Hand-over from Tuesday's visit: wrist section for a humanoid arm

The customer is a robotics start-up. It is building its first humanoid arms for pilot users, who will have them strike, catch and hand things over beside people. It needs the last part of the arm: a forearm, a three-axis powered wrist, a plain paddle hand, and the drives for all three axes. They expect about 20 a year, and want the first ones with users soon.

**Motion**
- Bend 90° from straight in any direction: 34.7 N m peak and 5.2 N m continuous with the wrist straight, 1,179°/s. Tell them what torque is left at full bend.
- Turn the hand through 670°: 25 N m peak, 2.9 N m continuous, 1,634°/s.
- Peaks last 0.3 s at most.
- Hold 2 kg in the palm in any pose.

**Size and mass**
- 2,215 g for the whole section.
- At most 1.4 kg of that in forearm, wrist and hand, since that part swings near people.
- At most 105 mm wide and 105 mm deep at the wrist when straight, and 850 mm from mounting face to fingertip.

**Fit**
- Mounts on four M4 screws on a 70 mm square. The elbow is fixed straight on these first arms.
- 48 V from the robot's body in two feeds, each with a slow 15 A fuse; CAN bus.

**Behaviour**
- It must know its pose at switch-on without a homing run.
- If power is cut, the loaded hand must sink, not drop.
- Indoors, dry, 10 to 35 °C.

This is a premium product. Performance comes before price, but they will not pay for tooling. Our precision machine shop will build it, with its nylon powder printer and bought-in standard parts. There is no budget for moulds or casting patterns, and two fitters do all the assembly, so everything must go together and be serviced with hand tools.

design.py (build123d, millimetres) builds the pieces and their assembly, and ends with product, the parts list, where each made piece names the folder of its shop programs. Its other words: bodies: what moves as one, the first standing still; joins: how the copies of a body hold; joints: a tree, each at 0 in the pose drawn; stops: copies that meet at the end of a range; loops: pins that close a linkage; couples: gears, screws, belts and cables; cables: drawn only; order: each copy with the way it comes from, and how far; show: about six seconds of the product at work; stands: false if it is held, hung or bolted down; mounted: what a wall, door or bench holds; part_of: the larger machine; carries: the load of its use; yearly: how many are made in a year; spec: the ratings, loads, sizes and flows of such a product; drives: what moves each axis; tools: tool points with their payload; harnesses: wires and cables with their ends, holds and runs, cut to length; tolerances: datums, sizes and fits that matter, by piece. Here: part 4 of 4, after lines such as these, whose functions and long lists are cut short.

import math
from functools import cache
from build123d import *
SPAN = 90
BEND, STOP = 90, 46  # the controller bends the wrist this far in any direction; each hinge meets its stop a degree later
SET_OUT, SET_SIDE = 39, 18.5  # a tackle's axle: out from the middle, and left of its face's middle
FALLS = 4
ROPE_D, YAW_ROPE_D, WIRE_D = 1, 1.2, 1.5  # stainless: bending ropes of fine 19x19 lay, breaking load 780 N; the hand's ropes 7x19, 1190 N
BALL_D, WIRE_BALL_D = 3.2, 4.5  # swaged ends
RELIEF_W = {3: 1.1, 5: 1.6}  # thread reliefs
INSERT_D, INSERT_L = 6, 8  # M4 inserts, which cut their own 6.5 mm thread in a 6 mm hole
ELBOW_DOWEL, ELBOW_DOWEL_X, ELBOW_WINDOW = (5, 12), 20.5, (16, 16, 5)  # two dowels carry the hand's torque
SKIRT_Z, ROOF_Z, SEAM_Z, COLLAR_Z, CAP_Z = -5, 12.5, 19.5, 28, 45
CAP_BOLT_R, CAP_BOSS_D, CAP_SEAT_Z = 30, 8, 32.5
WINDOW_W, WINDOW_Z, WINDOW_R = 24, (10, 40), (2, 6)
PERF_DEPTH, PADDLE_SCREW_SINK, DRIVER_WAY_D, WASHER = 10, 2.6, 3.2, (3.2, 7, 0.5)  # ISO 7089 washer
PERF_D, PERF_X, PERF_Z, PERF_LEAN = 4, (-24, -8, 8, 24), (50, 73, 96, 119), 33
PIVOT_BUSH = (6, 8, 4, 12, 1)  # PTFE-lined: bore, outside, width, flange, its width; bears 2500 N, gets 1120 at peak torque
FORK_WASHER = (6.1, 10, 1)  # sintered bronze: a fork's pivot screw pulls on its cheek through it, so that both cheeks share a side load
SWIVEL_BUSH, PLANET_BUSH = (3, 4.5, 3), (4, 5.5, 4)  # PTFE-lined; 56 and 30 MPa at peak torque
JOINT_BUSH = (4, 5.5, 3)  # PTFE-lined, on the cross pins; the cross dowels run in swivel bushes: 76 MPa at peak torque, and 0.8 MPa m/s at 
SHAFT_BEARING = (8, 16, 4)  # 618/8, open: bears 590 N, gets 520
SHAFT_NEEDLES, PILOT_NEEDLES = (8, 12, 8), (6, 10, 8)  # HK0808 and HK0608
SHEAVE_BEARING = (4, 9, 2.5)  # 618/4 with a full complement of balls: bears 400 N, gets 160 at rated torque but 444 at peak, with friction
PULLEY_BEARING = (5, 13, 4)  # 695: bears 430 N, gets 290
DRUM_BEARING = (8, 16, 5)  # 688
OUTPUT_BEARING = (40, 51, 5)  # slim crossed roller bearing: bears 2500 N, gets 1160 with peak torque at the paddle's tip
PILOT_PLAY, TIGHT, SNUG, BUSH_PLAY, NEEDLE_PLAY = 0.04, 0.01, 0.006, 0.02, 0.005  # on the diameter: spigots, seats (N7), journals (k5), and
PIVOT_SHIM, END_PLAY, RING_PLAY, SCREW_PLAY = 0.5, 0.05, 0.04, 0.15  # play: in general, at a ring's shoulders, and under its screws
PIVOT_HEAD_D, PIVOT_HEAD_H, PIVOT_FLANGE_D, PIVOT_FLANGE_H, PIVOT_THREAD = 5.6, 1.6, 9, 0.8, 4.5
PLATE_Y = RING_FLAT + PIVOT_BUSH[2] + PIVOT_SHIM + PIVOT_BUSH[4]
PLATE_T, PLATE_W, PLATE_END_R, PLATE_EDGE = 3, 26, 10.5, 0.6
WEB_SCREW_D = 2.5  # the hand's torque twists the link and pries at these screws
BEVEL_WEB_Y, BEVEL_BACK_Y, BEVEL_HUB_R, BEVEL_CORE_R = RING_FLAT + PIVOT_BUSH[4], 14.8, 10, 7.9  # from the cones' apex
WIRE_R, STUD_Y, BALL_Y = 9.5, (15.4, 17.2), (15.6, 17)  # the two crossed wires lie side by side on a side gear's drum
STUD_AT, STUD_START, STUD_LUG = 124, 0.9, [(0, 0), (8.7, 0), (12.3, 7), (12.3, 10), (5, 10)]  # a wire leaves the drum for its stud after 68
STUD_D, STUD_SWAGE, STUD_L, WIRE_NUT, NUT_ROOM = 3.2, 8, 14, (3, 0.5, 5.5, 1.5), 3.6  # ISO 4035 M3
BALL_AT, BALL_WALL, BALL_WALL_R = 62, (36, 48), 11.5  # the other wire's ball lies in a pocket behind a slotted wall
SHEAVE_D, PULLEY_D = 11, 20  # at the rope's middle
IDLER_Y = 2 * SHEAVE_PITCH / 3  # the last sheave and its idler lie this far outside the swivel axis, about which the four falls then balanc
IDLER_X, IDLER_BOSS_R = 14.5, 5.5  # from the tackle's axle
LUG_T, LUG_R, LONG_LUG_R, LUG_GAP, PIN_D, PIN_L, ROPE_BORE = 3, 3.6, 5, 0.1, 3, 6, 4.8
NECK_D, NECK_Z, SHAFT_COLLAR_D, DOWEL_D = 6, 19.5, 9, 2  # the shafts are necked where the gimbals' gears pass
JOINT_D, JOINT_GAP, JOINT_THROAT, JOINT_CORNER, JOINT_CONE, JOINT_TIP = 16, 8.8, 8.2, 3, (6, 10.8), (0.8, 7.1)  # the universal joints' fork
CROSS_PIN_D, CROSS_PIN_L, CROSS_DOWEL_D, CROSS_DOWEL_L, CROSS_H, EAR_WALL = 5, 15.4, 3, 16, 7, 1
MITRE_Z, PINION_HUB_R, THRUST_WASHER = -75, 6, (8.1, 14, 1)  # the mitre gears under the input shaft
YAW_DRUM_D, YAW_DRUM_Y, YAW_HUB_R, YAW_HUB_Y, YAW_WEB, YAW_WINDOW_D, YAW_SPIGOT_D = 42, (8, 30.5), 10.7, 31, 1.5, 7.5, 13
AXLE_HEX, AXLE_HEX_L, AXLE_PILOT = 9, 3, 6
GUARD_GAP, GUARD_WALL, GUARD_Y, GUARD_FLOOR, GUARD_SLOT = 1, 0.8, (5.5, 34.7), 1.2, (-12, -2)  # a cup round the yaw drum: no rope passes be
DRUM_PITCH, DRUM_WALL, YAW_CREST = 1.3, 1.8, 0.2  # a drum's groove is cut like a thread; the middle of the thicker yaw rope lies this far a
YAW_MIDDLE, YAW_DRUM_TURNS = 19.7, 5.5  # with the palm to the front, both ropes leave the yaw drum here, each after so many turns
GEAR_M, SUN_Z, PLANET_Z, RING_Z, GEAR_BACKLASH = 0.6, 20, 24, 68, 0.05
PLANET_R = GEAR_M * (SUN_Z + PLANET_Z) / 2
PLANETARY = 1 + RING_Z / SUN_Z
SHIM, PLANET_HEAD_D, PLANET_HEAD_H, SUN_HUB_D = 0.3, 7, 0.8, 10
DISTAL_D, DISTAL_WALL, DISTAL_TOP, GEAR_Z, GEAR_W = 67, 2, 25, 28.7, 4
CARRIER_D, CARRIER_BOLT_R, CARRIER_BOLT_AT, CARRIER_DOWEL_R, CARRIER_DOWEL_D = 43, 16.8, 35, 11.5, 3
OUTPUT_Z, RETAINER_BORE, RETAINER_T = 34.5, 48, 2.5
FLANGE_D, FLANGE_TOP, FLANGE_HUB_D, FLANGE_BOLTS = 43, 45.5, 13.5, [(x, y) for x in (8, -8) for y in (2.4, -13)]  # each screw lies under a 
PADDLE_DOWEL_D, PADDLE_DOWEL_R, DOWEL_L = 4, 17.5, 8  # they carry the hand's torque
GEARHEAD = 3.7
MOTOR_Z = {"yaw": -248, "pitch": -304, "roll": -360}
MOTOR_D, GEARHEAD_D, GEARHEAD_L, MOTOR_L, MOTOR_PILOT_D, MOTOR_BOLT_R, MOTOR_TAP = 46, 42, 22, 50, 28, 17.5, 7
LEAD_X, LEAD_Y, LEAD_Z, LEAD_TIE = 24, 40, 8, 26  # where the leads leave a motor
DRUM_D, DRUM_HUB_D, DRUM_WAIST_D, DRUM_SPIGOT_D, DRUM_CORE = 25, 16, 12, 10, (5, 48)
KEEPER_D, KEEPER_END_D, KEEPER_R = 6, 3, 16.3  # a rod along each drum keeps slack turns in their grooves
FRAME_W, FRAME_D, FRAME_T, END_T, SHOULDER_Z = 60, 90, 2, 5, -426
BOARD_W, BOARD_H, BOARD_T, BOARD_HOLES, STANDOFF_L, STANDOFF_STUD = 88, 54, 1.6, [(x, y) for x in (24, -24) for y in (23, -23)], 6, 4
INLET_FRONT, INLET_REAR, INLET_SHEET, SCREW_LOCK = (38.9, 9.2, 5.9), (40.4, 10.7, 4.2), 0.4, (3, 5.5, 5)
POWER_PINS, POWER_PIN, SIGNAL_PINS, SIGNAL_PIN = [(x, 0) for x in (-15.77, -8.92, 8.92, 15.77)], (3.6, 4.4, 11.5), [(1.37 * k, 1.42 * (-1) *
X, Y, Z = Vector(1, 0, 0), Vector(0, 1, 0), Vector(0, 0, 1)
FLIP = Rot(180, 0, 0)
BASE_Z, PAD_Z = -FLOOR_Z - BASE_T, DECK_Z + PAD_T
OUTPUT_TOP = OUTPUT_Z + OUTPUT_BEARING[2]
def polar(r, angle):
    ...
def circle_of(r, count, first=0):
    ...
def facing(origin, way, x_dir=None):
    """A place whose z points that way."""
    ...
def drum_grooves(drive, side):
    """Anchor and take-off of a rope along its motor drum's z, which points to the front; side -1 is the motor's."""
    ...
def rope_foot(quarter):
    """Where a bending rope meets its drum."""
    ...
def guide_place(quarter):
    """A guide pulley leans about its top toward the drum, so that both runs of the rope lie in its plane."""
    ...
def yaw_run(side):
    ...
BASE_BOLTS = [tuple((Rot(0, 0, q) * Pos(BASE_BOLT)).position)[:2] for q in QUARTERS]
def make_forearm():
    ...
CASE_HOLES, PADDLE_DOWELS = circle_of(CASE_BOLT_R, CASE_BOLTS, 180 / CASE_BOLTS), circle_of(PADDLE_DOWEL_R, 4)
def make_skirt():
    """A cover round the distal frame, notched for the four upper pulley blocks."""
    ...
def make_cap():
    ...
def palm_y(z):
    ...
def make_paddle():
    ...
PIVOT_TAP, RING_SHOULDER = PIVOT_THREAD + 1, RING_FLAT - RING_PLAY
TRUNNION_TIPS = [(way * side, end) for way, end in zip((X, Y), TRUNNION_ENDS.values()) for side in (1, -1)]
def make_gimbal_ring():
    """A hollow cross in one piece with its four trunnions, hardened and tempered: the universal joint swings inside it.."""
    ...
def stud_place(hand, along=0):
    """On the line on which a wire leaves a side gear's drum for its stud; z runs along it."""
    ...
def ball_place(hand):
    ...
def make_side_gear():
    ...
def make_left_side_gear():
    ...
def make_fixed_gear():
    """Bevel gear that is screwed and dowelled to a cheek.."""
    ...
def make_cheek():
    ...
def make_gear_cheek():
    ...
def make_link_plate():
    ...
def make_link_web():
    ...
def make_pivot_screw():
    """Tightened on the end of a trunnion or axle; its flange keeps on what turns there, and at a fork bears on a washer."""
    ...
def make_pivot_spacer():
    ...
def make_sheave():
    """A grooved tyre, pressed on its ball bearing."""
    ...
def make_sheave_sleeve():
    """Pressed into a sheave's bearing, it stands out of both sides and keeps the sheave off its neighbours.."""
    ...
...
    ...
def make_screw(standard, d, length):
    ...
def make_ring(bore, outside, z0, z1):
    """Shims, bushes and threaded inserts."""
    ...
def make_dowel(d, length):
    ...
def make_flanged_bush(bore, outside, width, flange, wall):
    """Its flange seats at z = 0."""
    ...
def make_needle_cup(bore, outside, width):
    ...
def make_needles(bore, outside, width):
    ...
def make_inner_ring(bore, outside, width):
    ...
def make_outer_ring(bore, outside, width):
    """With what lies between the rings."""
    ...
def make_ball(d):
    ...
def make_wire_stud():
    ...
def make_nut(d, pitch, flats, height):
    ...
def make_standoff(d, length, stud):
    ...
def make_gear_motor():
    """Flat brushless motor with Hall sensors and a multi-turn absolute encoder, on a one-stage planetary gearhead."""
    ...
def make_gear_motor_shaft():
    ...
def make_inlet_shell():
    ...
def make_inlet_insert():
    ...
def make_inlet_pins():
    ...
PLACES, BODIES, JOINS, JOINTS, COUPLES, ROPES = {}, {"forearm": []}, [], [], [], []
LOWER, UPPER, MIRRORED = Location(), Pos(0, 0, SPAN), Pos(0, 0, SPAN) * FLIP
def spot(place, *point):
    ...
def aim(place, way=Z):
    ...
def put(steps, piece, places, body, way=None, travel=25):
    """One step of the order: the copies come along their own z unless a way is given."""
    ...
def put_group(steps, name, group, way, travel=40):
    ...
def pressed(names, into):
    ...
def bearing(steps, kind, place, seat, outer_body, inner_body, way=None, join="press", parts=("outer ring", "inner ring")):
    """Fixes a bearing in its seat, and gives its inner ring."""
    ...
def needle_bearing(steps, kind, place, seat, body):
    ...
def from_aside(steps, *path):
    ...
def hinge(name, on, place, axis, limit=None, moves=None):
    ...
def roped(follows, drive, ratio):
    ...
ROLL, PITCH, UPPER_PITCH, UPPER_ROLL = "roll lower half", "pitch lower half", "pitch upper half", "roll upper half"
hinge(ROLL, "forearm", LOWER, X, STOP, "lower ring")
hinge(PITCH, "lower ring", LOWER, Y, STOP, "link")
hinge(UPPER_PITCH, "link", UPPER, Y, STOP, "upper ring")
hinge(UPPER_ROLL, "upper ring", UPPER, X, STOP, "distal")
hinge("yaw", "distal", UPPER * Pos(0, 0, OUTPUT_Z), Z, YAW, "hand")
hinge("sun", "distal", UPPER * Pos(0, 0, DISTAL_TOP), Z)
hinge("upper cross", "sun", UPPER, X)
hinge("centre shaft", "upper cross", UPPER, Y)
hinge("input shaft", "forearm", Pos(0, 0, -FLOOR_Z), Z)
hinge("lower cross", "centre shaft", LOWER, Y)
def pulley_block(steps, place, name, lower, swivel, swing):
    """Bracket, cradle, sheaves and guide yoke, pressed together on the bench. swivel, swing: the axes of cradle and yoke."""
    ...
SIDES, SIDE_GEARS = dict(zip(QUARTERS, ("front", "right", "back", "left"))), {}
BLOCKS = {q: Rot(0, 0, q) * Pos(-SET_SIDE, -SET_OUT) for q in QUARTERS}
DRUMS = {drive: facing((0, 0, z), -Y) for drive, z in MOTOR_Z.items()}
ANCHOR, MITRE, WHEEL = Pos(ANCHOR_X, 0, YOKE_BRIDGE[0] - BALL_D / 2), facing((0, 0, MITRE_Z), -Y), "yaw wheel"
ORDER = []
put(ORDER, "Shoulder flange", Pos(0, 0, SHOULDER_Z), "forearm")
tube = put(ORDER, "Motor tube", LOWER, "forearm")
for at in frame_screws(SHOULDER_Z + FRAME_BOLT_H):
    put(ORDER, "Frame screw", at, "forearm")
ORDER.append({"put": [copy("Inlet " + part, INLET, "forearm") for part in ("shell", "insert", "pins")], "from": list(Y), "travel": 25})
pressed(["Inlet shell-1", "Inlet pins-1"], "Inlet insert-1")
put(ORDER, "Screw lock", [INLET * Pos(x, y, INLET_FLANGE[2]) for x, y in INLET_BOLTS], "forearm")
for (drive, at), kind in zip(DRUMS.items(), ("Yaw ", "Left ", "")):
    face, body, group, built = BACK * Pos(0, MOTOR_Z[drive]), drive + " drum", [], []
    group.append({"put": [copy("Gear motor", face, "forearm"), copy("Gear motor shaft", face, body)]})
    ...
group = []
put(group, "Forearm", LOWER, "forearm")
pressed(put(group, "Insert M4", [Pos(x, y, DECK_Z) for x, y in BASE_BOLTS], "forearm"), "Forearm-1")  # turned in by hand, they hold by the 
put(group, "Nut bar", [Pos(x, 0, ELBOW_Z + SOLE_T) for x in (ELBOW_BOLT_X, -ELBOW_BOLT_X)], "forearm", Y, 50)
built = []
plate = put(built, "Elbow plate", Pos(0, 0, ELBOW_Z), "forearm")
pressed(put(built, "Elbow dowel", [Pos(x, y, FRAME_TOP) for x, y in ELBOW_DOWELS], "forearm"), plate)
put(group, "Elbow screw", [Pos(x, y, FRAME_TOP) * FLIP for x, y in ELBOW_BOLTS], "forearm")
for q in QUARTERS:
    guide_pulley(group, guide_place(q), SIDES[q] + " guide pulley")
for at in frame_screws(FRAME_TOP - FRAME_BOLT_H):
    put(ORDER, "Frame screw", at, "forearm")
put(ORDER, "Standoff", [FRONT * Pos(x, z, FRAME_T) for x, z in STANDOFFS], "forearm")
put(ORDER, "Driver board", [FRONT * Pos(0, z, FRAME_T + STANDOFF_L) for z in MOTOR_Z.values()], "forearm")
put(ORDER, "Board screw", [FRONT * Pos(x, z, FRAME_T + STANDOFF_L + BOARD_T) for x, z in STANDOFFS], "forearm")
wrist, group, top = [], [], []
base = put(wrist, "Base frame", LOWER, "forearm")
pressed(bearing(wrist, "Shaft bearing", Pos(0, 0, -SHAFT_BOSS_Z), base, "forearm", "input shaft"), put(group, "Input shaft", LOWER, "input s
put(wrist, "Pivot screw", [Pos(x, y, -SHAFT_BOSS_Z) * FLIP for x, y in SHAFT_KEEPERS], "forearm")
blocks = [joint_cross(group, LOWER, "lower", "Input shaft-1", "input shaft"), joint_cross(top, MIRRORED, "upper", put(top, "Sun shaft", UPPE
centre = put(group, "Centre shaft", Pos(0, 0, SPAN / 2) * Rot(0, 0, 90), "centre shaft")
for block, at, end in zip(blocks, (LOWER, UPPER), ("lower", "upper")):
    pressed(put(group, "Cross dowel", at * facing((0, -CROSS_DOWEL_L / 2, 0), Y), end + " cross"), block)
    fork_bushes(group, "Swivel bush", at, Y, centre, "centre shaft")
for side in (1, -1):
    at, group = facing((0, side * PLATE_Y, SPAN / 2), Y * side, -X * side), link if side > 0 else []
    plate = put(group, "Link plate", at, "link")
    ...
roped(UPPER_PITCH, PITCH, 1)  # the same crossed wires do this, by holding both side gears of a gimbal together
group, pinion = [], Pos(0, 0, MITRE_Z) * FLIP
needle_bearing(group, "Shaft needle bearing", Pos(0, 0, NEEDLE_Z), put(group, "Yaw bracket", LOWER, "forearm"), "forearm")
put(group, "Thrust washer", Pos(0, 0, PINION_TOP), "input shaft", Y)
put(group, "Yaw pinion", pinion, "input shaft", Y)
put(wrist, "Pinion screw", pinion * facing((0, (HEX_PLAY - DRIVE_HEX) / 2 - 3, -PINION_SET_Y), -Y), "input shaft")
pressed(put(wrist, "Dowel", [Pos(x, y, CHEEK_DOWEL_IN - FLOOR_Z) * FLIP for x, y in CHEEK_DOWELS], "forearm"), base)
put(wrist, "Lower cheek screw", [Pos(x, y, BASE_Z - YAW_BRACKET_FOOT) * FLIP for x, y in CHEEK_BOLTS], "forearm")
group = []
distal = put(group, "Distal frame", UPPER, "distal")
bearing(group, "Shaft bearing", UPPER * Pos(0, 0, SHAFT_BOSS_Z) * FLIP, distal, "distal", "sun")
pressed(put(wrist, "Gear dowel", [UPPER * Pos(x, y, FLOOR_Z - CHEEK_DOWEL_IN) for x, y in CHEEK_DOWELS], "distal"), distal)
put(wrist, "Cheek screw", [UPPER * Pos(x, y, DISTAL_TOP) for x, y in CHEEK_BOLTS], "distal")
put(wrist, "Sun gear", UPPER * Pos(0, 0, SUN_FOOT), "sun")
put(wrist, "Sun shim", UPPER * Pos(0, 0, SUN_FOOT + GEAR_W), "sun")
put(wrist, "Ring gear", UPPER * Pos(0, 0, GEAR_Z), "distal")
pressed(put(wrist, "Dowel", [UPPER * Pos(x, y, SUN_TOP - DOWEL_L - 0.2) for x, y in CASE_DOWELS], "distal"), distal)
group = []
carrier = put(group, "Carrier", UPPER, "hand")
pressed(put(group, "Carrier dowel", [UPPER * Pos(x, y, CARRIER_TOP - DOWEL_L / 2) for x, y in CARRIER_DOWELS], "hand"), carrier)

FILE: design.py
for k, (x, y) in enumerate(circle_of(PLANET_R, 4), 1):
    at, body, built = UPPER * Pos(x, y, GEAR_Z), f"planet {k}", []
    put(group, "Gear shim", at * Pos(0, 0, GEAR_W), "hand", -Z)
    planet = put(built, "Planet gear", at * Pos(0, 0, -END_PLAY) * Rot(0, 0, 180 / PLANET_Z), body)
    pressed(put(built, "Planet bush", at * Pos(0, 0, -END_PLAY), body, -Z), planet)
    put_group(group, body, built, -Z)
    pressed(put(group, "Planet pin", at, "hand", -Z), carrier)
    hinge(body, "hand", at, Z)
    COUPLES.append({"follows": body, "drive": "yaw", "ratio": -RING_Z / PLANET_Z, "between": [planet, "Ring gear-1"], "planet": True})
COUPLES.append({"follows": "sun", "drive": "yaw", "ratio": PLANETARY, "between": ["Sun gear-1", "Planet gear-1"], "planet": True})
put(wrist, "Bearing spacer", UPPER, "distal")
pressed(bearing(group, "Output bearing", UPPER * Pos(0, 0, OUTPUT_Z), distal, "distal", "hand", Z), carrier)
built = []
flange = put(built, "Hand flange", UPPER, "hand")
needle_bearing(built, "Pilot needle bearing", UPPER * Pos(0, 0, PILOT_TOP) * FLIP, flange, "hand")
pressed(put(built, "Paddle dowel", [UPPER * Pos(x, y, FLANGE_TOP - DOWEL_L / 2) for x, y in PADDLE_DOWELS], "hand"), flange)
put_group(group, "hand flange", built, Z)
put(group, "Flange screw", [UPPER * Pos(x, y, FLANGE_TOP) for x, y in CARRIER_BOLTS], "hand")
put_group(wrist, "carrier", group, Z)
put(wrist, "Retainer", UPPER * Pos(0, 0, OUTPUT_TOP), "distal")
put(wrist, "Retainer screw", [UPPER * Pos(x, y, OUTPUT_TOP + RETAINER_T) for x, y in CASE_HOLES], "distal")

# The pulley blocks; then the wrist goes on the forearm, and the yaw drum into its back
for lower in (True, False):
    for q, at in BLOCKS.items():
        pulley_block(wrist, at if lower else at * MIRRORED, f"{'lower' if lower else 'upper'} {SIDES[q]}", lower, *((Y, X) if q % 180 else (X, Y)))
put_group(ORDER, "wrist", wrist, Z, 100)
for x, y in BASE_BOLTS:
    put(ORDER, "Base screw", Pos(x, y, PAD_Z), "forearm")
    from_aside(ORDER, Z * 60, (x, y, 0))
put(ORDER, "Drum axle", MITRE, "forearm", Y, 55)
group = []
drum = put(group, "Yaw drum", MITRE, WHEEL)
pressed(bearing(group, "Pulley bearing", MITRE * Pos(0, 0, -YAW_HUB_Y), drum, WHEEL, "forearm"), "Drum axle-1")
YAW_BALLS = [MITRE * at * Pos(0, 0, -DRUM_WALL - BALL_D / 2) for at in YAW_ANCHORS]
for ball in YAW_BALLS:
    put(group, "Rope ball", ball, WHEEL, -Y)
pressed(put(group, "Dowel", [MITRE * Pos(x, y, -DOWEL_L / 2 - PLATE_Y) for x, y in DRUM_DOWELS], WHEEL), drum)
built = []
gear = put(built, "Drum gear", MITRE, WHEEL)
needle_bearing(built, "Pilot needle bearing", MITRE * Pos(0, 0, -BEVEL_WEB_Y) * FLIP, gear, WHEEL)
put_group(group, "drum gear", built, -Y)
put(group, "Drum screw", [MITRE * Pos(x, y, -YAW_HUB_Y) * FLIP for x, y in DRUM_BOLTS], WHEEL)
put_group(ORDER, WHEEL, group, Y)
put(ORDER, "Drum guard", MITRE, "forearm", Y, 45)
put(ORDER, "Pivot screw", MITRE * Pos(0, 0, -GUARD_Y[1]) * FLIP, "forearm")
hinge(WHEEL, "forearm", MITRE * Pos(0, 0, -PLATE_Y), Y)

# Covers and paddle
put(ORDER, "Skirt", UPPER, "distal", travel=60)
put(ORDER, "Cap", UPPER, "distal", travel=40)
put(ORDER, "Cap screw", [UPPER * Pos(x, y, CAP_SEAT_Z) for x, y in circle_of(CAP_BOLT_R, 4, 45)], "distal")
put(ORDER, "Paddle", UPPER * Pos(0, 0, CAP_Z), "hand")
for side in (1, -1):  # they go in through the window
    for piece, z in (("Paddle washer", 0), ("Paddle screw", WASHER[2])):
        put(ORDER, piece, [UPPER * Pos(x, y, CAP_Z + WINDOW_Z[0] - PADDLE_SCREW_SINK + z) for x, y in FLANGE_BOLTS if y * side > 0], "hand")
        from_aside(ORDER, Z * 15, Y * 50 * side)


# ---------------------------------------------------------------- Ropes
def wrap(body, place, d, first, last, z0=0, z1=None):
    """Points of a rope that lies round a wheel about the place's z, between two angles."""
    count, turn = max(1, math.ceil(abs(last - first) / 55)), math.copysign(1, last - first)
    steps = [(first + (last - first) * k / count, z0 if z1 is None else z0 + (z1 - z0) * k / count) for k in range(count + 1)]
    return [[body, spot(place, *polar(d / 2, a), z), aim(place, Vector(polar(turn, a + 90)))] for a, z in steps]


def taut(*wraps, d=ROPE_D):
    """One rope through these wraps, straight from each to the next."""
    for a, b in zip(wraps, wraps[1:]):
        a[-1][2] = b[0][2] = [round(v, 4) for v in (Vector(b[0][1]) - Vector(a[-1][1])).normalized()]
    return {"d": d, "finish": "dark grey steel", "through": [point for points in wraps for point in points]}


def held(points, bodies):
    """Gives some points of a wrap to the bodies that carry them."""
    for index, body in bodies.items():
        points[index][0] = body
    return points


def on_drum(drive, end):
    """From where a rope meets its motor drum, along the groove to the clamp for its tail."""
    turn, side = math.copysign(1, end.X), 1 if math.isclose(-end.Y, drum_grooves(drive, 1)[1]) else -1
    at, (anchor, start) = DRUMS[drive], drum_grooves(drive, side)
    clamp, last = at * tail_clamp(drive == "yaw", side), 180 - turn * (360 * round(abs(anchor - start) / DRUM_PITCH) - 45)
    return [*wrap("forearm", at, band_r(drive == "yaw", -1) + KEEPER_R - KEEPER_D / 2, 90 - 90 * turn, last, start, anchor), [drive + " drum", spot(clamp, TAIL_GROOVE_X, 0, 0), list(Z * turn)]]


# Each drive rope has one swaged ball, and is proof-loaded with it to half its breaking load. Its plain tail is reeved from the wrist down, and is clamped on its motor drum behind three or more dead turns.
# The yaw pair is tensioned with the hand turned 45 degrees past its range, where one rope lies wholly on the tension drum.
for q, at in BLOCKS.items():
    low, high, cradle_body, axle = f"lower {SIDES[q]} yoke", f"upper {SIDES[q]} yoke", f"lower {SIDES[q]} cradle", at * facing((0, 0, 0), -Y)
    cross = 180 - math.degrees(math.atan2(SHEAVE_D / 2, IDLER_X) + math.acos(SHEAVE_D / math.hypot(SHEAVE_D / 2, IDLER_X)))
    top, (first, third), (second, fourth) = axle * Pos(0, SPAN), sheave_ys(False), sheave_ys(True)
    ROPES.append(taut([[low, spot(at * ANCHOR), None]], held(wrap(high, top, SHEAVE_D, 0, 180, first), {2: "distal"}), wrap(low, axle, SHEAVE_D, 180, 360, second),
                      held(wrap(high, top, SHEAVE_D, 0, 180, third), {2: f"upper {SIDES[q]} cradle"}),
                      wrap(low, axle, SHEAVE_D, 180, 230, fourth) + wrap(cradle_body, axle, SHEAVE_D, 280, 180 + cross, fourth),
                      wrap(cradle_body, axle * Pos(IDLER_X, -SHEAVE_D / 2), SHEAVE_D, cross, 90, IDLER_Y), wrap("forearm", guide_place(q), PULLEY_D, 90, 0), on_drum("pitch" if q % 180 else "roll", rope_foot(q))))
for side, anchor, ball in zip((1, -1), YAW_ANCHORS, YAW_BALLS):
    start, end = yaw_run(side)
    turns = wrap("forearm", MITRE, 2 * YAW_RIM + GUARD_GAP, 90 + side * 90, 90 + side * (90 - 360 * YAW_DRUM_TURNS), anchor.position.Z, -start.Y)
    ROPES.append(taut([[WHEEL, spot(ball), aim(ball)], *turns], on_drum("yaw", end), d=YAW_ROPE_D))
# Two crossed wires on each side of the link, each from a stud in one side gear to a ball in the other. Their nuts set them to 100 N.
# Peak torque gives 550 N on an axis and 775 N on a diagonal, and both motors at peak 990 N. Wire and stud hold 1880 N and the ball 1500 N; each is proof-loaded to 1200 N.
for name in ("front", "back"):
    lean = math.degrees(math.asin(2 * WIRE_R / SPAN))
    for near, far in (("lower", "upper"), ("upper", "lower")):
        stud_body, ball_body = f"{near} {name} gear", f"{far} {name} gear"
        (stud, hand), (ball, other) = SIDE_GEARS[stud_body], SIDE_GEARS[ball_body]
        ROPES.append(taut([[stud_body, spot(stud * stud_place(hand, STUD_START)), None]], held(wrap("link", stud, 2 * WIRE_R, hand * STUD_AT, hand * (180 + lean), -STUD_Y[hand < 0]), {0: stud_body, 1: near + " ring"}),
                          held(wrap("link", ball, 2 * WIRE_R, -other * lean, other * BALL_WALL[1], -BALL_Y[hand < 0]), {1: far + " ring", -1: ball_body}), [[ball_body, spot(ball * ball_place(other)), None]], d=WIRE_D))

# Rope per radian of a hinge is falls x 2 x the tackle's lever. It really goes with the sine of the hinge's angle (221 mm at 45 degrees),
# and as the tackles stand off the axes, each drum also turns 18.5 / 39 as much with the other bend
DRUM_RATIO = FALLS * 2 * SET_OUT / DRUM_R
roped("roll drum", UPPER_ROLL, DRUM_RATIO)
roped("pitch drum", PITCH, DRUM_RATIO)
COUPLES.append({"follows": "input shaft", "drive": "sun", "ratio": 1, "between": ["Input shaft-1", "Joint cross-1"]})  # no gears, but the two universal joints
COUPLES.append({"follows": WHEEL, "drive": "input shaft", "ratio": -1, "between": ["Drum gear-1", "Yaw pinion-1"]})
roped("yaw drum", WHEEL, YAW_DRUM_D / DRUM_D)
for q, name in SIDES.items():  # the blocks swing freely and the taut falls keep each pair in line
    roped(f"lower {name} cradle", *(("pitch drum", 1 / DRUM_RATIO) if q % 180 else (UPPER_ROLL, 1)))
    roped(f"lower {name} yoke", UPPER_ROLL if q % 180 else PITCH, 1)
    for part in ("cradle", "yoke"):
        roped(f"upper {name} {part}", f"lower {name} {part}", -1)


# ---------------------------------------------------------------- Wiring
FEED = [("GND", "AWG16 black silicone", 2.8), ("+48V", "AWG16 red silicone", 2.8)]
CAN = [("CANH", "AWG26 yellow silicone", 0.05), ("CANL", "AWG26 green silicone", 0.05)]
PHASES = {"U": "red", "V": "black", "W": "white"}
SENSORS = {"+5V": "red", "GND": "black", "HALL1": "yellow", "HALL2": "brown", "HALL3": "grey", "SD+": "green", "SD-": "white", "NTC": "blue"}


def twisted_pair(name, wires, start, board, ref, holds, lengths):
    way = [item for pair in zip(lengths, [*holds, "to"]) for item in pair]
    return {"name": name, "ends": {"from": start, "to": {"board": f"Driver board-{board}", "ref": ref}}, "holds": holds, "runs": [{"via": ["from", *way], "cover": "twisted"}],
            "wires": [[net, f"from.{pin}", f"to.{pin}", wire, amps] for pin, (net, wire, amps) in enumerate(wires, 1)]}


def solder_cups(places, contact, aside=0):
    cups = [Vector(x, y + aside, -contact[2]) for x, y in places]
    return {"on": "Inlet pins-1", "by": "solder", "at": spot(INLET, (cups[0] + cups[1]) / 2), "out": list(-Y), "pins": {str(pin): spot(INLET, cup) for pin, cup in enumerate(cups, 1)}}


def brace_tie(x, first, last, share, along=-Y):
    """A cable tie on the brace between two nodes of the tube's truss."""
    start, end = (Vector(x, *TRUSS[k]) for k in (first, last))
    return {"tie": "Motor tube-1", "at": spot(Pos(start + (end - start) * share)), "along": list(along)}


def feed_ties(share, *braces):
    """They lead a feed up the outside of the tube's left wall, behind the openings for the drums' tools."""
    return {f"tie {k}": brace_tie(-FRAME_W / 2 - 3, *nodes, share, Z) for k, nodes in enumerate(braces, 1)}


def motor_lead(drive, k, what, ref, side, length):
    z = MOTOR_Z[drive] + side * LEAD_Z
    return {"name": f"{drive} {what}", "runs": [["motor", LEAD_Y - LEAD_TIE, "tie", 65, "brace", length, "board"]],
            "ends": {"motor": {"on": f"Gear motor-{k}", "by": "lead", "at": spot(BACK, LEAD_X, z, -LEAD_Y), "out": list(-Y), "row": list(Z)}, "board": {"board": f"Driver board-{k}", "ref": ref}},
            "holds": {"tie": {"tie": f"Gear motor-{k}", "at": spot(BACK, LEAD_X, z, -LEAD_TIE), "along": list(-Y)}, "brace": brace_tie(FRAME_W / 2 + 2.2, 2 * k, 2 * k - side, 0.4)}}


HARNESSES = [twisted_pair("yaw feed", FEED, solder_cups(POWER_PINS[:2], POWER_PIN), 1, "J1", feed_ties(0.28, (6, 7), (4, 3)), [50, 74, 70]),
             twisted_pair("pitch feed", FEED, solder_cups(POWER_PINS[2:], POWER_PIN, -1.5), 2, "J1", feed_ties(0.42, (6, 7), (6, 5)), [72, 25, 56]),  # a cup takes 5 mm2, and gets two wires of 1.3
             twisted_pair("roll feed", FEED, solder_cups(POWER_PINS[2:], POWER_PIN, 1.5), 3, "J1", {}, [94]),
             twisted_pair("roll bus", CAN, solder_cups(SIGNAL_PINS[1::2], SIGNAL_PIN), 3, "J2", {"tie": brace_tie(FRAME_T + 1.5 - FRAME_W / 2, 6, 7, 0.72, Z)}, [75, 70]),
             *(twisted_pair(drive + " bus", CAN, {"board": f"Driver board-{k + 1}", "ref": "J5"}, k, "J2", {}, [65]) for k, drive in ((2, "pitch"), (1, "yaw")))]
for k, drive in enumerate(MOTOR_Z, 1):
    HARNESSES += [motor_lead(drive, k, "phases", "J3", -1, 85) | {"wires": [[net, f"motor.{pin}", f"board.{pin}", f"AWG18 {colour} silicone", 2.8] for pin, (net, colour) in enumerate(PHASES.items(), 1)]},
                  motor_lead(drive, k, "sensors", "J4", 1, 105) | {"cables": [{"kind": "8x0.08 screened cable", "d": 3.6, "from": "motor", "to": "board",
                                                                                  "cores": [[net, str(pin), str(pin), colour, 0.05] for pin, (net, colour) in enumerate(SENSORS.items(), 1)]}]}]

# The screws of all four cheeks are class 12.9, tightened to 1.3 N m: each swing in pitch pries at them.
SCREWS = {"Link screw": ("ISO10642", WEB_SCREW_D, 6), "Gear screw": ("ISO10642", 2, 8), "Retainer screw": ("ISO7380", 2.5, 8), "Drum screw": ("ISO4762", 2, 16),
          "Cheek screw": ("ISO4762", 2.5, 6), "Lower cheek screw": ("ISO4762", 2.5, 10), "Hanger screw": ("ISO7380", 2.5, 8), "Cap screw": ("ISO4762", 2.5, 10), "Board screw": ("ISO7380", 2.5, 5),
          "Pinion screw": ("ISO4026", 2.5, 3), "Flange screw": ("ISO10642", 3, 12), "Bracket screw": ("ISO10642", 3, 8), "Paddle screw": ("ISO4762", 3, 12), "Motor screw": ("ISO4762", 3, 8),
          "Tail screw": ("ISO7380", 3, 4), "Clamp screw": ("ISO4762", 3, 10), "Base screw": ("ISO4762", 4, 10), "Frame screw": ("ISO7380", 3, 6), "Elbow screw": ("ISO4762", 4, 20),
          "Set screw": ("ISO4026", 4, 5), "Lock screw": ("ISO4026", 4, 4)}

if __name__ == "__main__":
    assembly = Compound(children=[
        *[at * make_forearm() for at in PLACES["Forearm"]],  # Forearm
        *[at * make_skirt() for at in PLACES["Skirt"]],  # Skirt
        *[at * make_cap() for at in PLACES["Cap"]],  # Cap
        *[at * make_paddle() for at in PLACES["Paddle"]],  # Paddle
        *[at * make_gimbal_ring() for at in PLACES["Gimbal ring"]],  # Gimbal ring
        *[at * make_side_gear() for at in PLACES["Side gear"]],  # Side gear
        *[at * make_left_side_gear() for at in PLACES["Left side gear"]],  # Left side gear
        *[at * make_fixed_gear() for at in PLACES["Fixed gear"]],  # Fixed gear
        *[at * make_cheek() for at in PLACES["Cheek"]],  # Cheek
        *[at * make_gear_cheek() for at in PLACES["Gear cheek"]],  # Gear cheek
        *[at * make_link_plate() for at in PLACES["Link plate"]],  # Link plate
        *[at * make_link_web() for at in PLACES["Link web"]],  # Link web
        *[at * make_pivot_screw() for at in PLACES["Pivot screw"]],  # Pivot screw
        *[at * make_pivot_spacer() for at in PLACES["Pivot spacer"]],  # Pivot spacer
        *[at * make_sheave() for at in PLACES["Sheave"]],  # Sheave
        *[at * make_sheave_sleeve() for at in PLACES["Sheave sleeve"]],  # Sheave sleeve
        *[at * make_guide_pulley() for at in PLACES["Guide pulley"]],  # Guide pulley
        *[at * make_pulley_bush() for at in PLACES["Pulley bush"]],  # Pulley bush
        *[at * make_lower_cradle() for at in PLACES["Lower cradle"]],  # Lower cradle
        *[at * make_upper_cradle() for at in PLACES["Upper cradle"]],  # Upper cradle
        *[at * make_guide_yoke() for at in PLACES["Guide yoke"]],  # Guide yoke
        *[at * make_sheave_axle() for at in PLACES["Sheave axle"]],  # Sheave axle
        *[at * make_idler_axle() for at in PLACES["Idler axle"]],  # Idler axle
        *[at * make_swivel_pin() for at in PLACES["Swivel pin"]],  # Swivel pin
        *[at * make_swivel_bracket() for at in PLACES["Swivel bracket"]],  # Swivel bracket
        *[at * make_swivel_hanger() for at in PLACES["Swivel hanger"]],  # Swivel hanger
        *[at * make_base_frame() for at in PLACES["Base frame"]],  # Base frame
        *[at * make_input_shaft() for at in PLACES["Input shaft"]],  # Input shaft
        *[at * make_centre_shaft() for at in PLACES["Centre shaft"]],  # Centre shaft
        *[at * make_sun_shaft() for at in PLACES["Sun shaft"]],  # Sun shaft
        *[at * make_joint_cross() for at in PLACES["Joint cross"]],  # Joint cross
        *[at * make_cross_pin() for at in PLACES["Cross pin"]],  # Cross pin
        *[at * make_yaw_bracket() for at in PLACES["Yaw bracket"]],  # Yaw bracket
        *[at * make_yaw_pinion() for at in PLACES["Yaw pinion"]],  # Yaw pinion
        *[at * make_drum_gear() for at in PLACES["Drum gear"]],  # Drum gear
        *[at * make_yaw_drum() for at in PLACES["Yaw drum"]],  # Yaw drum
        *[at * make_drum_axle() for at in PLACES["Drum axle"]],  # Drum axle
        *[at * make_drum_guard() for at in PLACES["Drum guard"]],  # Drum guard
        *[at * make_sun_gear() for at in PLACES["Sun gear"]],  # Sun gear
        *[at * make_planet_gear() for at in PLACES["Planet gear"]],  # Planet gear
        *[at * make_planet_pin() for at in PLACES["Planet pin"]],  # Planet pin
        *[at * make_ring_gear() for at in PLACES["Ring gear"]],  # Ring gear
        *[at * make_distal_frame() for at in PLACES["Distal frame"]],  # Distal frame
        *[at * make_bearing_spacer() for at in PLACES["Bearing spacer"]],  # Bearing spacer
        *[at * make_retainer() for at in PLACES["Retainer"]],  # Retainer
        *[at * make_carrier() for at in PLACES["Carrier"]],  # Carrier
        *[at * make_hand_flange() for at in PLACES["Hand flange"]],  # Hand flange
        *[at * make_motor_drum() for at in PLACES["Motor drum"]],  # Motor drum
        *[at * make_tension_drum() for at in PLACES["Tension drum"]],  # Tension drum
        *[at * make_left_motor_drum() for at in PLACES["Left motor drum"]],  # Left motor drum
        *[at * make_left_tension_drum() for at in PLACES["Left tension drum"]],  # Left tension drum
        *[at * make_yaw_motor_drum() for at in PLACES["Yaw motor drum"]],  # Yaw motor drum
        *[at * make_yaw_tension_drum() for at in PLACES["Yaw tension drum"]],  # Yaw tension drum
        *[at * make_rope_keeper() for at in PLACES["Rope keeper"]],  # Rope keeper
        *[at * make_motor_tube() for at in PLACES["Motor tube"]],  # Motor tube
        *[at * make_elbow_plate() for at in PLACES["Elbow plate"]],  # Elbow plate
        *[at * make_nut_bar() for at in PLACES["Nut bar"]],  # Nut bar

        *[at * make_shoulder_flange() for at in PLACES["Shoulder flange"]],  # Shoulder flange
        *[at * make_driver_board() for at in PLACES["Driver board"]],  # Driver board
        *[at * make_screw(*SCREWS["Link screw"]) for at in PLACES["Link screw"]],  # Link screw
        *[at * make_screw(*SCREWS["Gear screw"]) for at in PLACES["Gear screw"]],  # Gear screw
        *[at * make_screw(*SCREWS["Retainer screw"]) for at in PLACES["Retainer screw"]],  # Retainer screw
        *[at * make_screw(*SCREWS["Drum screw"]) for at in PLACES["Drum screw"]],  # Drum screw
        *[at * make_screw(*SCREWS["Cheek screw"]) for at in PLACES["Cheek screw"]],  # Cheek screw
        *[at * make_screw(*SCREWS["Lower cheek screw"]) for at in PLACES["Lower cheek screw"]],  # Lower cheek screw
        *[at * make_screw(*SCREWS["Hanger screw"]) for at in PLACES["Hanger screw"]],  # Hanger screw
        *[at * make_screw(*SCREWS["Cap screw"]) for at in PLACES["Cap screw"]],  # Cap screw
        *[at * make_screw(*SCREWS["Board screw"]) for at in PLACES["Board screw"]],  # Board screw
        *[at * make_screw(*SCREWS["Pinion screw"]) for at in PLACES["Pinion screw"]],  # Pinion screw
        *[at * make_screw(*SCREWS["Flange screw"]) for at in PLACES["Flange screw"]],  # Flange screw
        *[at * make_screw(*SCREWS["Bracket screw"]) for at in PLACES["Bracket screw"]],  # Bracket screw
        *[at * make_screw(*SCREWS["Paddle screw"]) for at in PLACES["Paddle screw"]],  # Paddle screw
        *[at * make_screw(*SCREWS["Motor screw"]) for at in PLACES["Motor screw"]],  # Motor screw
        *[at * make_screw(*SCREWS["Tail screw"]) for at in PLACES["Tail screw"]],  # Tail screw
        *[at * make_screw(*SCREWS["Clamp screw"]) for at in PLACES["Clamp screw"]],  # Clamp screw
        *[at * make_screw(*SCREWS["Base screw"]) for at in PLACES["Base screw"]],  # Base screw
        *[at * make_screw(*SCREWS["Frame screw"]) for at in PLACES["Frame screw"]],  # Frame screw
        *[at * make_screw(*SCREWS["Elbow screw"]) for at in PLACES["Elbow screw"]],  # Elbow screw
        *[at * make_screw(*SCREWS["Set screw"]) for at in PLACES["Set screw"]],  # Set screw
        *[at * make_screw(*SCREWS["Lock screw"]) for at in PLACES["Lock screw"]],  # Lock screw
        *[at * make_outer_ring(*SHAFT_BEARING) for at in PLACES["Shaft bearing outer ring"]],  # Shaft bearing outer ring
        *[at * make_inner_ring(*SHAFT_BEARING) for at in PLACES["Shaft bearing inner ring"]],  # Shaft bearing inner ring
        *[at * make_outer_ring(*OUTPUT_BEARING) for at in PLACES["Output bearing outer ring"]],  # Output bearing outer ring
        *[at * make_inner_ring(*OUTPUT_BEARING) for at in PLACES["Output bearing inner ring"]],  # Output bearing inner ring
        *[at * make_outer_ring(*PULLEY_BEARING) for at in PLACES["Pulley bearing outer ring"]],  # Pulley bearing outer ring
        *[at * make_inner_ring(*PULLEY_BEARING) for at in PLACES["Pulley bearing inner ring"]],  # Pulley bearing inner ring
        *[at * make_outer_ring(*DRUM_BEARING) for at in PLACES["Drum bearing outer ring"]],  # Drum bearing outer ring
        *[at * make_inner_ring(*DRUM_BEARING) for at in PLACES["Drum bearing inner ring"]],  # Drum bearing inner ring
        *[at * make_outer_ring(*SHEAVE_BEARING) for at in PLACES["Sheave bearing outer ring"]],  # Sheave bearing outer ring
        *[at * make_inner_ring(*SHEAVE_BEARING) for at in PLACES["Sheave bearing inner ring"]],  # Sheave bearing inner ring
        *[at * make_needle_cup(*SHAFT_NEEDLES) for at in PLACES["Shaft needle bearing cup"]],  # Shaft needle bearing cup
        *[at * make_needles(*SHAFT_NEEDLES) for at in PLACES["Shaft needle bearing needles"]],  # Shaft needle bearing needles
        *[at * make_needle_cup(*PILOT_NEEDLES) for at in PLACES["Pilot needle bearing cup"]],  # Pilot needle bearing cup
        *[at * make_needles(*PILOT_NEEDLES) for at in PLACES["Pilot needle bearing needles"]],  # Pilot needle bearing needles
        *[at * make_flanged_bush(*PIVOT_BUSH) for at in PLACES["Pivot bush"]],  # Pivot bush
        *[at * make_ring(PIN_D + 2 * BUSH_PLAY, SWIVEL_BUSH[1], 0, SWIVEL_BUSH[2]) for at in PLACES["Swivel bush"]],  # Swivel bush
        *[at * make_ring(PLANET_BUSH[0] + BUSH_PLAY, PLANET_BUSH[1], 0, PLANET_BUSH[2]) for at in PLACES["Planet bush"]],  # Planet bush
        *[at * make_ring(JOINT_BUSH[0] + BUSH_PLAY, JOINT_BUSH[1], 0, JOINT_BUSH[2]) for at in PLACES["Joint bush"]],  # Joint bush
        *[at * make_dowel(DOWEL_D, DOWEL_L) for at in PLACES["Dowel"]],  # Dowel
        *[at * make_dowel(DOWEL_D, 2 * PLATE_T) for at in PLACES["Gear dowel"]],  # Gear dowel
        *[at * make_dowel(CARRIER_DOWEL_D, DOWEL_L) for at in PLACES["Carrier dowel"]],  # Carrier dowel
        *[at * make_dowel(PADDLE_DOWEL_D, DOWEL_L) for at in PLACES["Paddle dowel"]],  # Paddle dowel
        *[at * make_dowel(*ELBOW_DOWEL) for at in PLACES["Elbow dowel"]],  # Elbow dowel
        *[at * make_dowel(PIN_D, PIN_L) for at in PLACES["Swivel dowel"]],  # Swivel dowel
        *[at * make_dowel(CROSS_DOWEL_D, CROSS_DOWEL_L) for at in PLACES["Cross dowel"]],  # Cross dowel
        *[at * make_ring(6.05, 12, 0, PIVOT_SHIM) for at in PLACES["Pivot shim"]],  # Pivot shim
        *[at * make_ring(4.05, 8, 0, SHIM) for at in PLACES["Gear shim"]],  # Gear shim
        *[at * make_ring(6.05, 10, 0, SHIM) for at in PLACES["Sun shim"]],  # Sun shim
        *[at * make_ring(*THRUST_WASHER[:2], 0, THRUST_WASHER[2]) for at in PLACES["Thrust washer"]],  # Thrust washer
        *[at * make_ring(*FORK_WASHER[:2], 0, FORK_WASHER[2]) for at in PLACES["Fork washer"]],  # Fork washer
        *[at * make_ring(*WASHER[:2], 0, WASHER[2]) for at in PLACES["Paddle washer"]],  # Paddle washer
        *[at * make_ring(4, INSERT_D, -INSERT_L, 0) for at in PLACES["Insert M4"]],  # Insert M4
        *[at * make_nut(*WIRE_NUT) for at in PLACES["Wire nut"]],  # Wire nut
        *[at * make_wire_stud() for at in PLACES["Wire stud"]],  # Wire stud
        *[at * make_ball(WIRE_BALL_D) for at in PLACES["Wire ball"]],  # Wire ball
        *[at * make_ball(BALL_D) for at in PLACES["Rope ball"]],  # Rope ball
        *[at * make_standoff(2.5, STANDOFF_L, STANDOFF_STUD) for at in PLACES["Standoff"]],  # Standoff
        *[at * make_gear_motor() for at in PLACES["Gear motor"]],  # Gear motor
        *[at * make_gear_motor_shaft() for at in PLACES["Gear motor shaft"]],  # Gear motor shaft
        *[at * make_inlet_shell() for at in PLACES["Inlet shell"]],  # Inlet shell
        *[at * make_inlet_insert() for at in PLACES["Inlet insert"]],  # Inlet insert
        *[at * make_inlet_pins() for at in PLACES["Inlet pins"]],  # Inlet pins
        *[at * make_standoff(*SCREW_LOCK) for at in PLACES["Screw lock"]],  # Screw lock
    ])

PA12, ALU, TUBE_ALU, STEEL, CASE_STEEL, RACE_STEEL, ACETAL = "PA12", "aluminium 7075-T6", "aluminium 6061-T6", "alloy steel 42CrMo4", "case-hardening steel 16MnCr5", "bearing steel 100Cr6", "acetal (POM)"
IVORY, BRIGHT, GREY, DARK, BLACKED = "#eadfb8 plastic", "aluminium", "grey anodised aluminium", "dark grey hard anodised aluminium", "blackened steel"
MADE = {
    (PA12, IVORY): ["Forearm", "Skirt", "Cap", "Paddle"],
    (ALU, DARK): ["Cheek", "Gear cheek", "Sheave", "Guide pulley", "Swivel bracket", "Swivel hanger", "Yaw drum", "Motor drum", "Tension drum", "Left motor drum", "Left tension drum", "Yaw motor drum", "Yaw tension drum"],
    (ALU, BRIGHT): ["Link plate", "Link web"],
    (STEEL, BLACKED): ["Gimbal ring", "Side gear", "Left side gear", "Fixed gear", "Pivot screw", "Pivot spacer", "Sheave sleeve", "Swivel pin", "Joint cross", "Yaw pinion", "Drum gear", "Planet gear", "Planet pin", "Ring gear"],
    (ALU, GREY): ["Lower cradle", "Upper cradle", "Guide yoke", "Base frame", "Yaw bracket", "Pulley bush", "Drum guard", "Distal frame", "Bearing spacer", "Retainer", "Carrier", "Hand flange", "Elbow plate", "Nut bar", "Shoulder flange"],
    (TUBE_ALU, GREY): ["Motor tube"],
    (RACE_STEEL, "ground steel"): ["Sheave axle", "Idler axle", "Cross pin"],
    (CASE_STEEL, BLACKED): ["Input shaft", "Centre shaft", "Sun shaft", "Drum axle", "Sun gear"],
    (ACETAL, "black plastic"): ["Rope keeper"],
    ("FR4", "green"): ["Driver board"],
}
BEARINGS = {"Shaft bearing": ("open ball bearing 618/8, 8 x 16 x 4, greased", 3.1), "Output bearing": ("slim crossed roller bearing 40 x 51 x 5", 27), "Pulley bearing": ("BEARING 695", 2.3), "Drum bearing": ("BEARING 688", 4),
            "Sheave bearing": ("full-complement ball bearing 618/4 V, 4 x 9 x 2.5, greased", 0.7)}
NEEDLE_BEARINGS = {"Shaft needle bearing": ("drawn cup needle bearing HK0808, 8 x 12 x 8", 1.49, 1.22), "Pilot needle bearing": ("drawn cup needle bearing HK0608, 6 x 10 x 8", 1.16, 0.95)}
BUSHES = {"Pivot bush": ("flanged composite bush 6 x 8 x 4, flange 12", 1.13), "Swivel bush": ("wrapped composite bush 3 x 4.5 x 3", 0.2), "Planet bush": ("wrapped composite bush 4 x 5.5 x 4", 0.34),
          "Joint bush": ("wrapped composite bush 4 x 5.5 x 3", 0.26)}
SHIMS = {"Pivot shim": ("shim washer 6 x 12 x 0.5, DIN 988", 0.33), "Gear shim": ("shim washer 4 x 8 x 0.3, DIN 988", 0.09), "Sun shim": ("shim washer 6 x 10 x 0.3", 0.12)}
GEAR_MOTOR = f"brushless servo gear motor 48 V 120 W, 0.13 N m, 1.1 N m peak, 10000 rpm, planetary gearhead {GEARHEAD}:1, battery-free multi-turn absolute encoder (RS-485) and Hall sensors"
D_SUB = "combination D-sub 9W4 panel plug, 250 V, four 30 A power contacts and five signal contacts, solder cups"


def thread(male, d, pitch, start, end):
    return {"male": male, "d": d, "pitch": pitch, "from": list(start), "to": list(end)}


BOUGHT = {
    **{name: {"bought": f"{standard} M{d}x{length}"} for name, (standard, d, length) in SCREWS.items()},
    **{f"{name} {ring} ring": {"bought": sold, "material": "bearing steel", "finish": "ground steel", "grams": round(grams * share, 2)}
       for name, (sold, grams) in BEARINGS.items() for ring, share in (("outer", 0.7), ("inner", 0.3))},
    **{f"{name} {part}": {"bought": sold, "material": material, "finish": "bright steel", "grams": weight} for name, (sold, *grams) in NEEDLE_BEARINGS.items()
       for part, material, weight in zip(("cup", "needles"), ("case-hardened sheet steel", "bearing steel 100Cr6 needles in a steel cage"), grams)},
    **{name: {"bought": sold, "material": "mild steel strip with sintered bronze and PTFE lining", "finish": "tin-plated steel", "grams": grams} for name, (sold, grams) in BUSHES.items()},
    **{name: {"bought": sold, "material": "spring steel", "finish": "bright steel", "grams": grams} for name, (sold, grams) in SHIMS.items()},
    **{name: {"bought": f"hardened dowel pin {d} m6 x {length}, steel, ISO 8734", "material": "hardened steel", "finish": "ground steel", "grams": round(0.0061 * d * d * length, 2)}
       for name, d, length in (("Swivel dowel", PIN_D, PIN_L), ("Cross dowel", CROSS_DOWEL_D, CROSS_DOWEL_L), ("Carrier dowel", CARRIER_DOWEL_D, DOWEL_L))},
    "Dowel": {"bought": "ISO2338 2x8"},
    "Gear dowel": {"bought": "ISO2338 2x6"},
    "Paddle dowel": {"bought": "ISO2338 4x8"},
    "Elbow dowel": {"bought": "ISO2338 5x12"},
    "Thrust washer": {"bought": "sintered bronze thrust washer 8 x 14 x 1", "material": "sintered bronze", "finish": "bronze", "grams": 0.68},
    "Fork washer": {"bought": "sintered bronze thrust washer 6 x 10 x 1", "material": "sintered bronze", "finish": "bronze", "grams": 0.33},
    "Insert M4": {"bought": f"thread-cutting insert M4 x {INSERT_L}, outer thread 6.5, steel", "material": "steel", "finish": "bright steel", "grams": 1,
                  "threads": [thread(False, 4, 0.7, (0, 0, 0), (0, 0, -INSERT_L))]},
    "Paddle washer": {"bought": "ISO7089 M3"},
    "Wire nut": {"bought": "ISO4035 M3"},
    "Standoff": {"bought": "male-female hexagon standoff M2.5 x 6 + 4, 5 across flats, aluminium", "material": "aluminium", "finish": "aluminium", "grams": 0.34,
                 "threads": [thread(True, 2.5, 0.45, (0, 0, 0), (0, 0, -STANDOFF_STUD)), thread(False, 2.5, 0.45, (0, 0, STANDOFF_L), (0, 0, 1))]},
    "Gear motor": {"bought": GEAR_MOTOR, "material": "steel", "finish": "black paint", "grams": 245,
                   "threads": [thread(False, 3, 0.5, (x, y, 0), (x, y, -MOTOR_TAP)) for x, y in circle_of(MOTOR_BOLT_R, 4, 45)]},
    "Gear motor shaft": {"bought": GEAR_MOTOR, "material": "steel", "finish": "ground steel", "grams": 12},
    "Rope ball": {"bought": f"swaged ball end {BALL_D} for {ROPE_D} to {YAW_ROPE_D} wire rope", "material": "stainless steel", "finish": "stainless steel", "grams": 0.12},  # its rope's pull seats it
    "Wire ball": {"bought": f"swaged ball end {WIRE_BALL_D} for {WIRE_D} wire rope", "material": "stainless steel", "finish": "stainless steel", "grams": 0.32},
    "Wire stud": {"bought": f"swaged stud end M3 x {STUD_L}, shank {STUD_D} x {STUD_SWAGE}, for {WIRE_D} wire rope", "material": "stainless steel", "finish": "stainless steel", "grams": 0.66,
                  "threads": [thread(True, *WIRE_NUT[:2], (0, 0, STUD_SWAGE), (0, 0, STUD_L))]},
    "Inlet shell": {"bought": D_SUB, "material": "steel, tin plated", "finish": "tin-plated steel", "grams": 5.2},
    "Inlet insert": {"bought": D_SUB, "material": "glass-filled PBT", "finish": "black plastic", "grams": 2.2},
    "Inlet pins": {"bought": D_SUB, "material": "brass, gold plated", "finish": "brass", "grams": 5.6},
    "Screw lock": {"bought": "D-sub screw lock M3 x 5.5 + 5, 5 across flats", "material": "brass, nickel plated", "finish": "nickel", "grams": 1,
                   "threads": [thread(True, 3, 0.5, (0, 0, 0), (0, 0, -SCREW_LOCK[2])), thread(False, 3, 0.5, (0, 0, SCREW_LOCK[1]), (0, 0, 1))]},
}
THREADS = {  # between made pieces
    "Pivot screw": [thread(True, 3, 0.5, (0, 0, -RELIEF_W[3]), (0, 0, -PIVOT_THREAD))],
    "Pulley bush": [thread(False, 3, 0.5, (0, 0, PULLEY_TOP), (0, 0, PULLEY_FOOT))],
    "Gimbal ring": [thread(False, 3, 0.5, way * end, way * (end - PIVOT_TAP)) for way, end in TRUNNION_TIPS],
    "Drum axle": [thread(True, 5, 0.8, (0, 0, DRUM_AXLE[3][1]), (0, 0, AXLE_HEX_Y)), thread(False, 3, 0.5, (0, 0, DRUM_AXLE[-1][1]), (0, 0, DRUM_AXLE[-1][1] + PIVOT_TAP))],
    "Yaw bracket": [thread(False, 5, 0.8, (0, AXLE_HEX_Y - AXLE_PILOT - 0.5, MITRE_Z), (0, -AXLE_HEX_Y, MITRE_Z))],
}
PALM = spot(UPPER, 0, palm_y(PERF_Z[0] + 10), CAP_Z + PERF_Z[0] + 10)
# Bending: 46.2 to 1 at 87%. Hand rotation: 27.4 to 1 at 83%.
BEND_DRIVE = {"rated": 2 * 5.2, "peak": 2 * 34.7, "speed": 1179 / 2}  # referred to the lower hinge with the wrist straight; the tackles drive both hinges, with 0.71 of this at full bend
STROKES = [(-BEND, 0, 0, 0.9), (BEND, 0, 0, 0.7), (0, BEND, 90, 1), (-BEND, 0, 180, 1), (0, -BEND, 270, 1), (0, 0, -90, 1.3), (0, 0, 0, 0.6)]

product = {
    "name": "Cable-driven three-axis rolling wrist with forearm and paddle hand",
    "yearly": 20,
    "pieces": {name: {"folder": name.lower().replace(" ", "_"), "material": material, "finish": finish} | ({"threads": THREADS[name]} if name in THREADS else {})
               for (material, finish), names in MADE.items() for name in names} | BOUGHT,
    "bodies": BODIES,
    "joins": JOINS,
    "joints": JOINTS,
    "stops": [{"joint": ROLL, "at": side * STOP, "between": [plate, "Base frame-1"]} for side, plate in ((1, "Link plate-2"), (-1, "Link plate-1"))]
             + [{"joint": PITCH, "at": side * STOP, "between": pair} for side, pair in ((1, ["Link web-1", "Gear cheek-1"]), (-1, ["Link web-2", "Cheek-1"]))],
    "loops": [{"between": ["lower cross", "input shaft"], "at": spot(LOWER, side * (JOINT_GAP + JOINT_D) / 4, 0, 0), "axis": [1, 0, 0]} for side in (1, -1)],
    "couples": COUPLES,
    "drives": [{"joint": ROLL, "by": ["Gear motor-3", "Gear motor shaft-3"], "with": PITCH, **BEND_DRIVE},
               {"joint": PITCH, "by": ["Gear motor-2", "Gear motor shaft-2"], "with": ROLL, **BEND_DRIVE},
               {"joint": "yaw", "by": ["Gear motor-1", "Gear motor shaft-1"], "rated": 2.9, "peak": 25, "speed": 1634}],
    "tools": [{"on": "Paddle-1", "at": PALM, "payload_kg": 2}],
    # 48 V, 8.4 A, 53 A peak: from the body's battery through the contactor that its stop button opens, in two feeds with a slow 15 A fuse each, to the inlet's 30 A contacts.
    # A1 and A2 feed the yaw board (24 A peak), A3 and A4 the pitch and roll boards (14.7 A peak each); each board has its own AWG16 pair, to its XT30 plug J1 (30 A peak). A peak lasts 0.3 s at most.
    # CAN goes from the inlet's pins 1 and 2 from board to board, by J2 and J5.
    # On each board, behind a slow 12 A fuse: 12 V 0.6 A for gates and relay (step-down), 5 V 0.15 A for the sensors, 3.3 V 0.1 A for the controller, and a brake chopper that holds the bus under 57 V.
    # Yaw, pitch and roll motors (2.8 A, 24 A peak): the bridges of boards 1, 2 and 3, by J3 and the phase leads. Their Hall sensors, thermistors and encoders: J4 and the sensor cables.
    # The encoders count turns without power, so that the pose is known at each start; their zero is set once, on the bend stops and with the palm square to the front.
    # Without power each board's relay K1 shorts its motor, so that the loaded hand sinks slowly to its stop.
    # There are no holding brakes and no fans, and nothing electric lies in the forearm or the hand.
    "cables": ROPES,
    "harnesses": HARNESSES,
    "order": ORDER,
    "tolerances": {"together": [["Hand flange", "Paddle"]]},  # screwed together, reamed from the flange's underside and kept as a pair, so that all four dowels go in and share the torque
    "show": [{"move": {ROLL: roll / 2, PITCH: pitch / 2, "yaw": yaw}, "seconds": seconds} for roll, pitch, yaw, seconds in STROKES],
    "carries": [{"on": ["Paddle-1"], "newtons": 20}],
    "stands": False,
    "mounted": ["Shoulder flange-1"],
    "part_of": "seven-axis cable-driven humanoid arm",
    "spec": {"grams": 446 + 171 + 1478 + 120, "volts": 48},
}
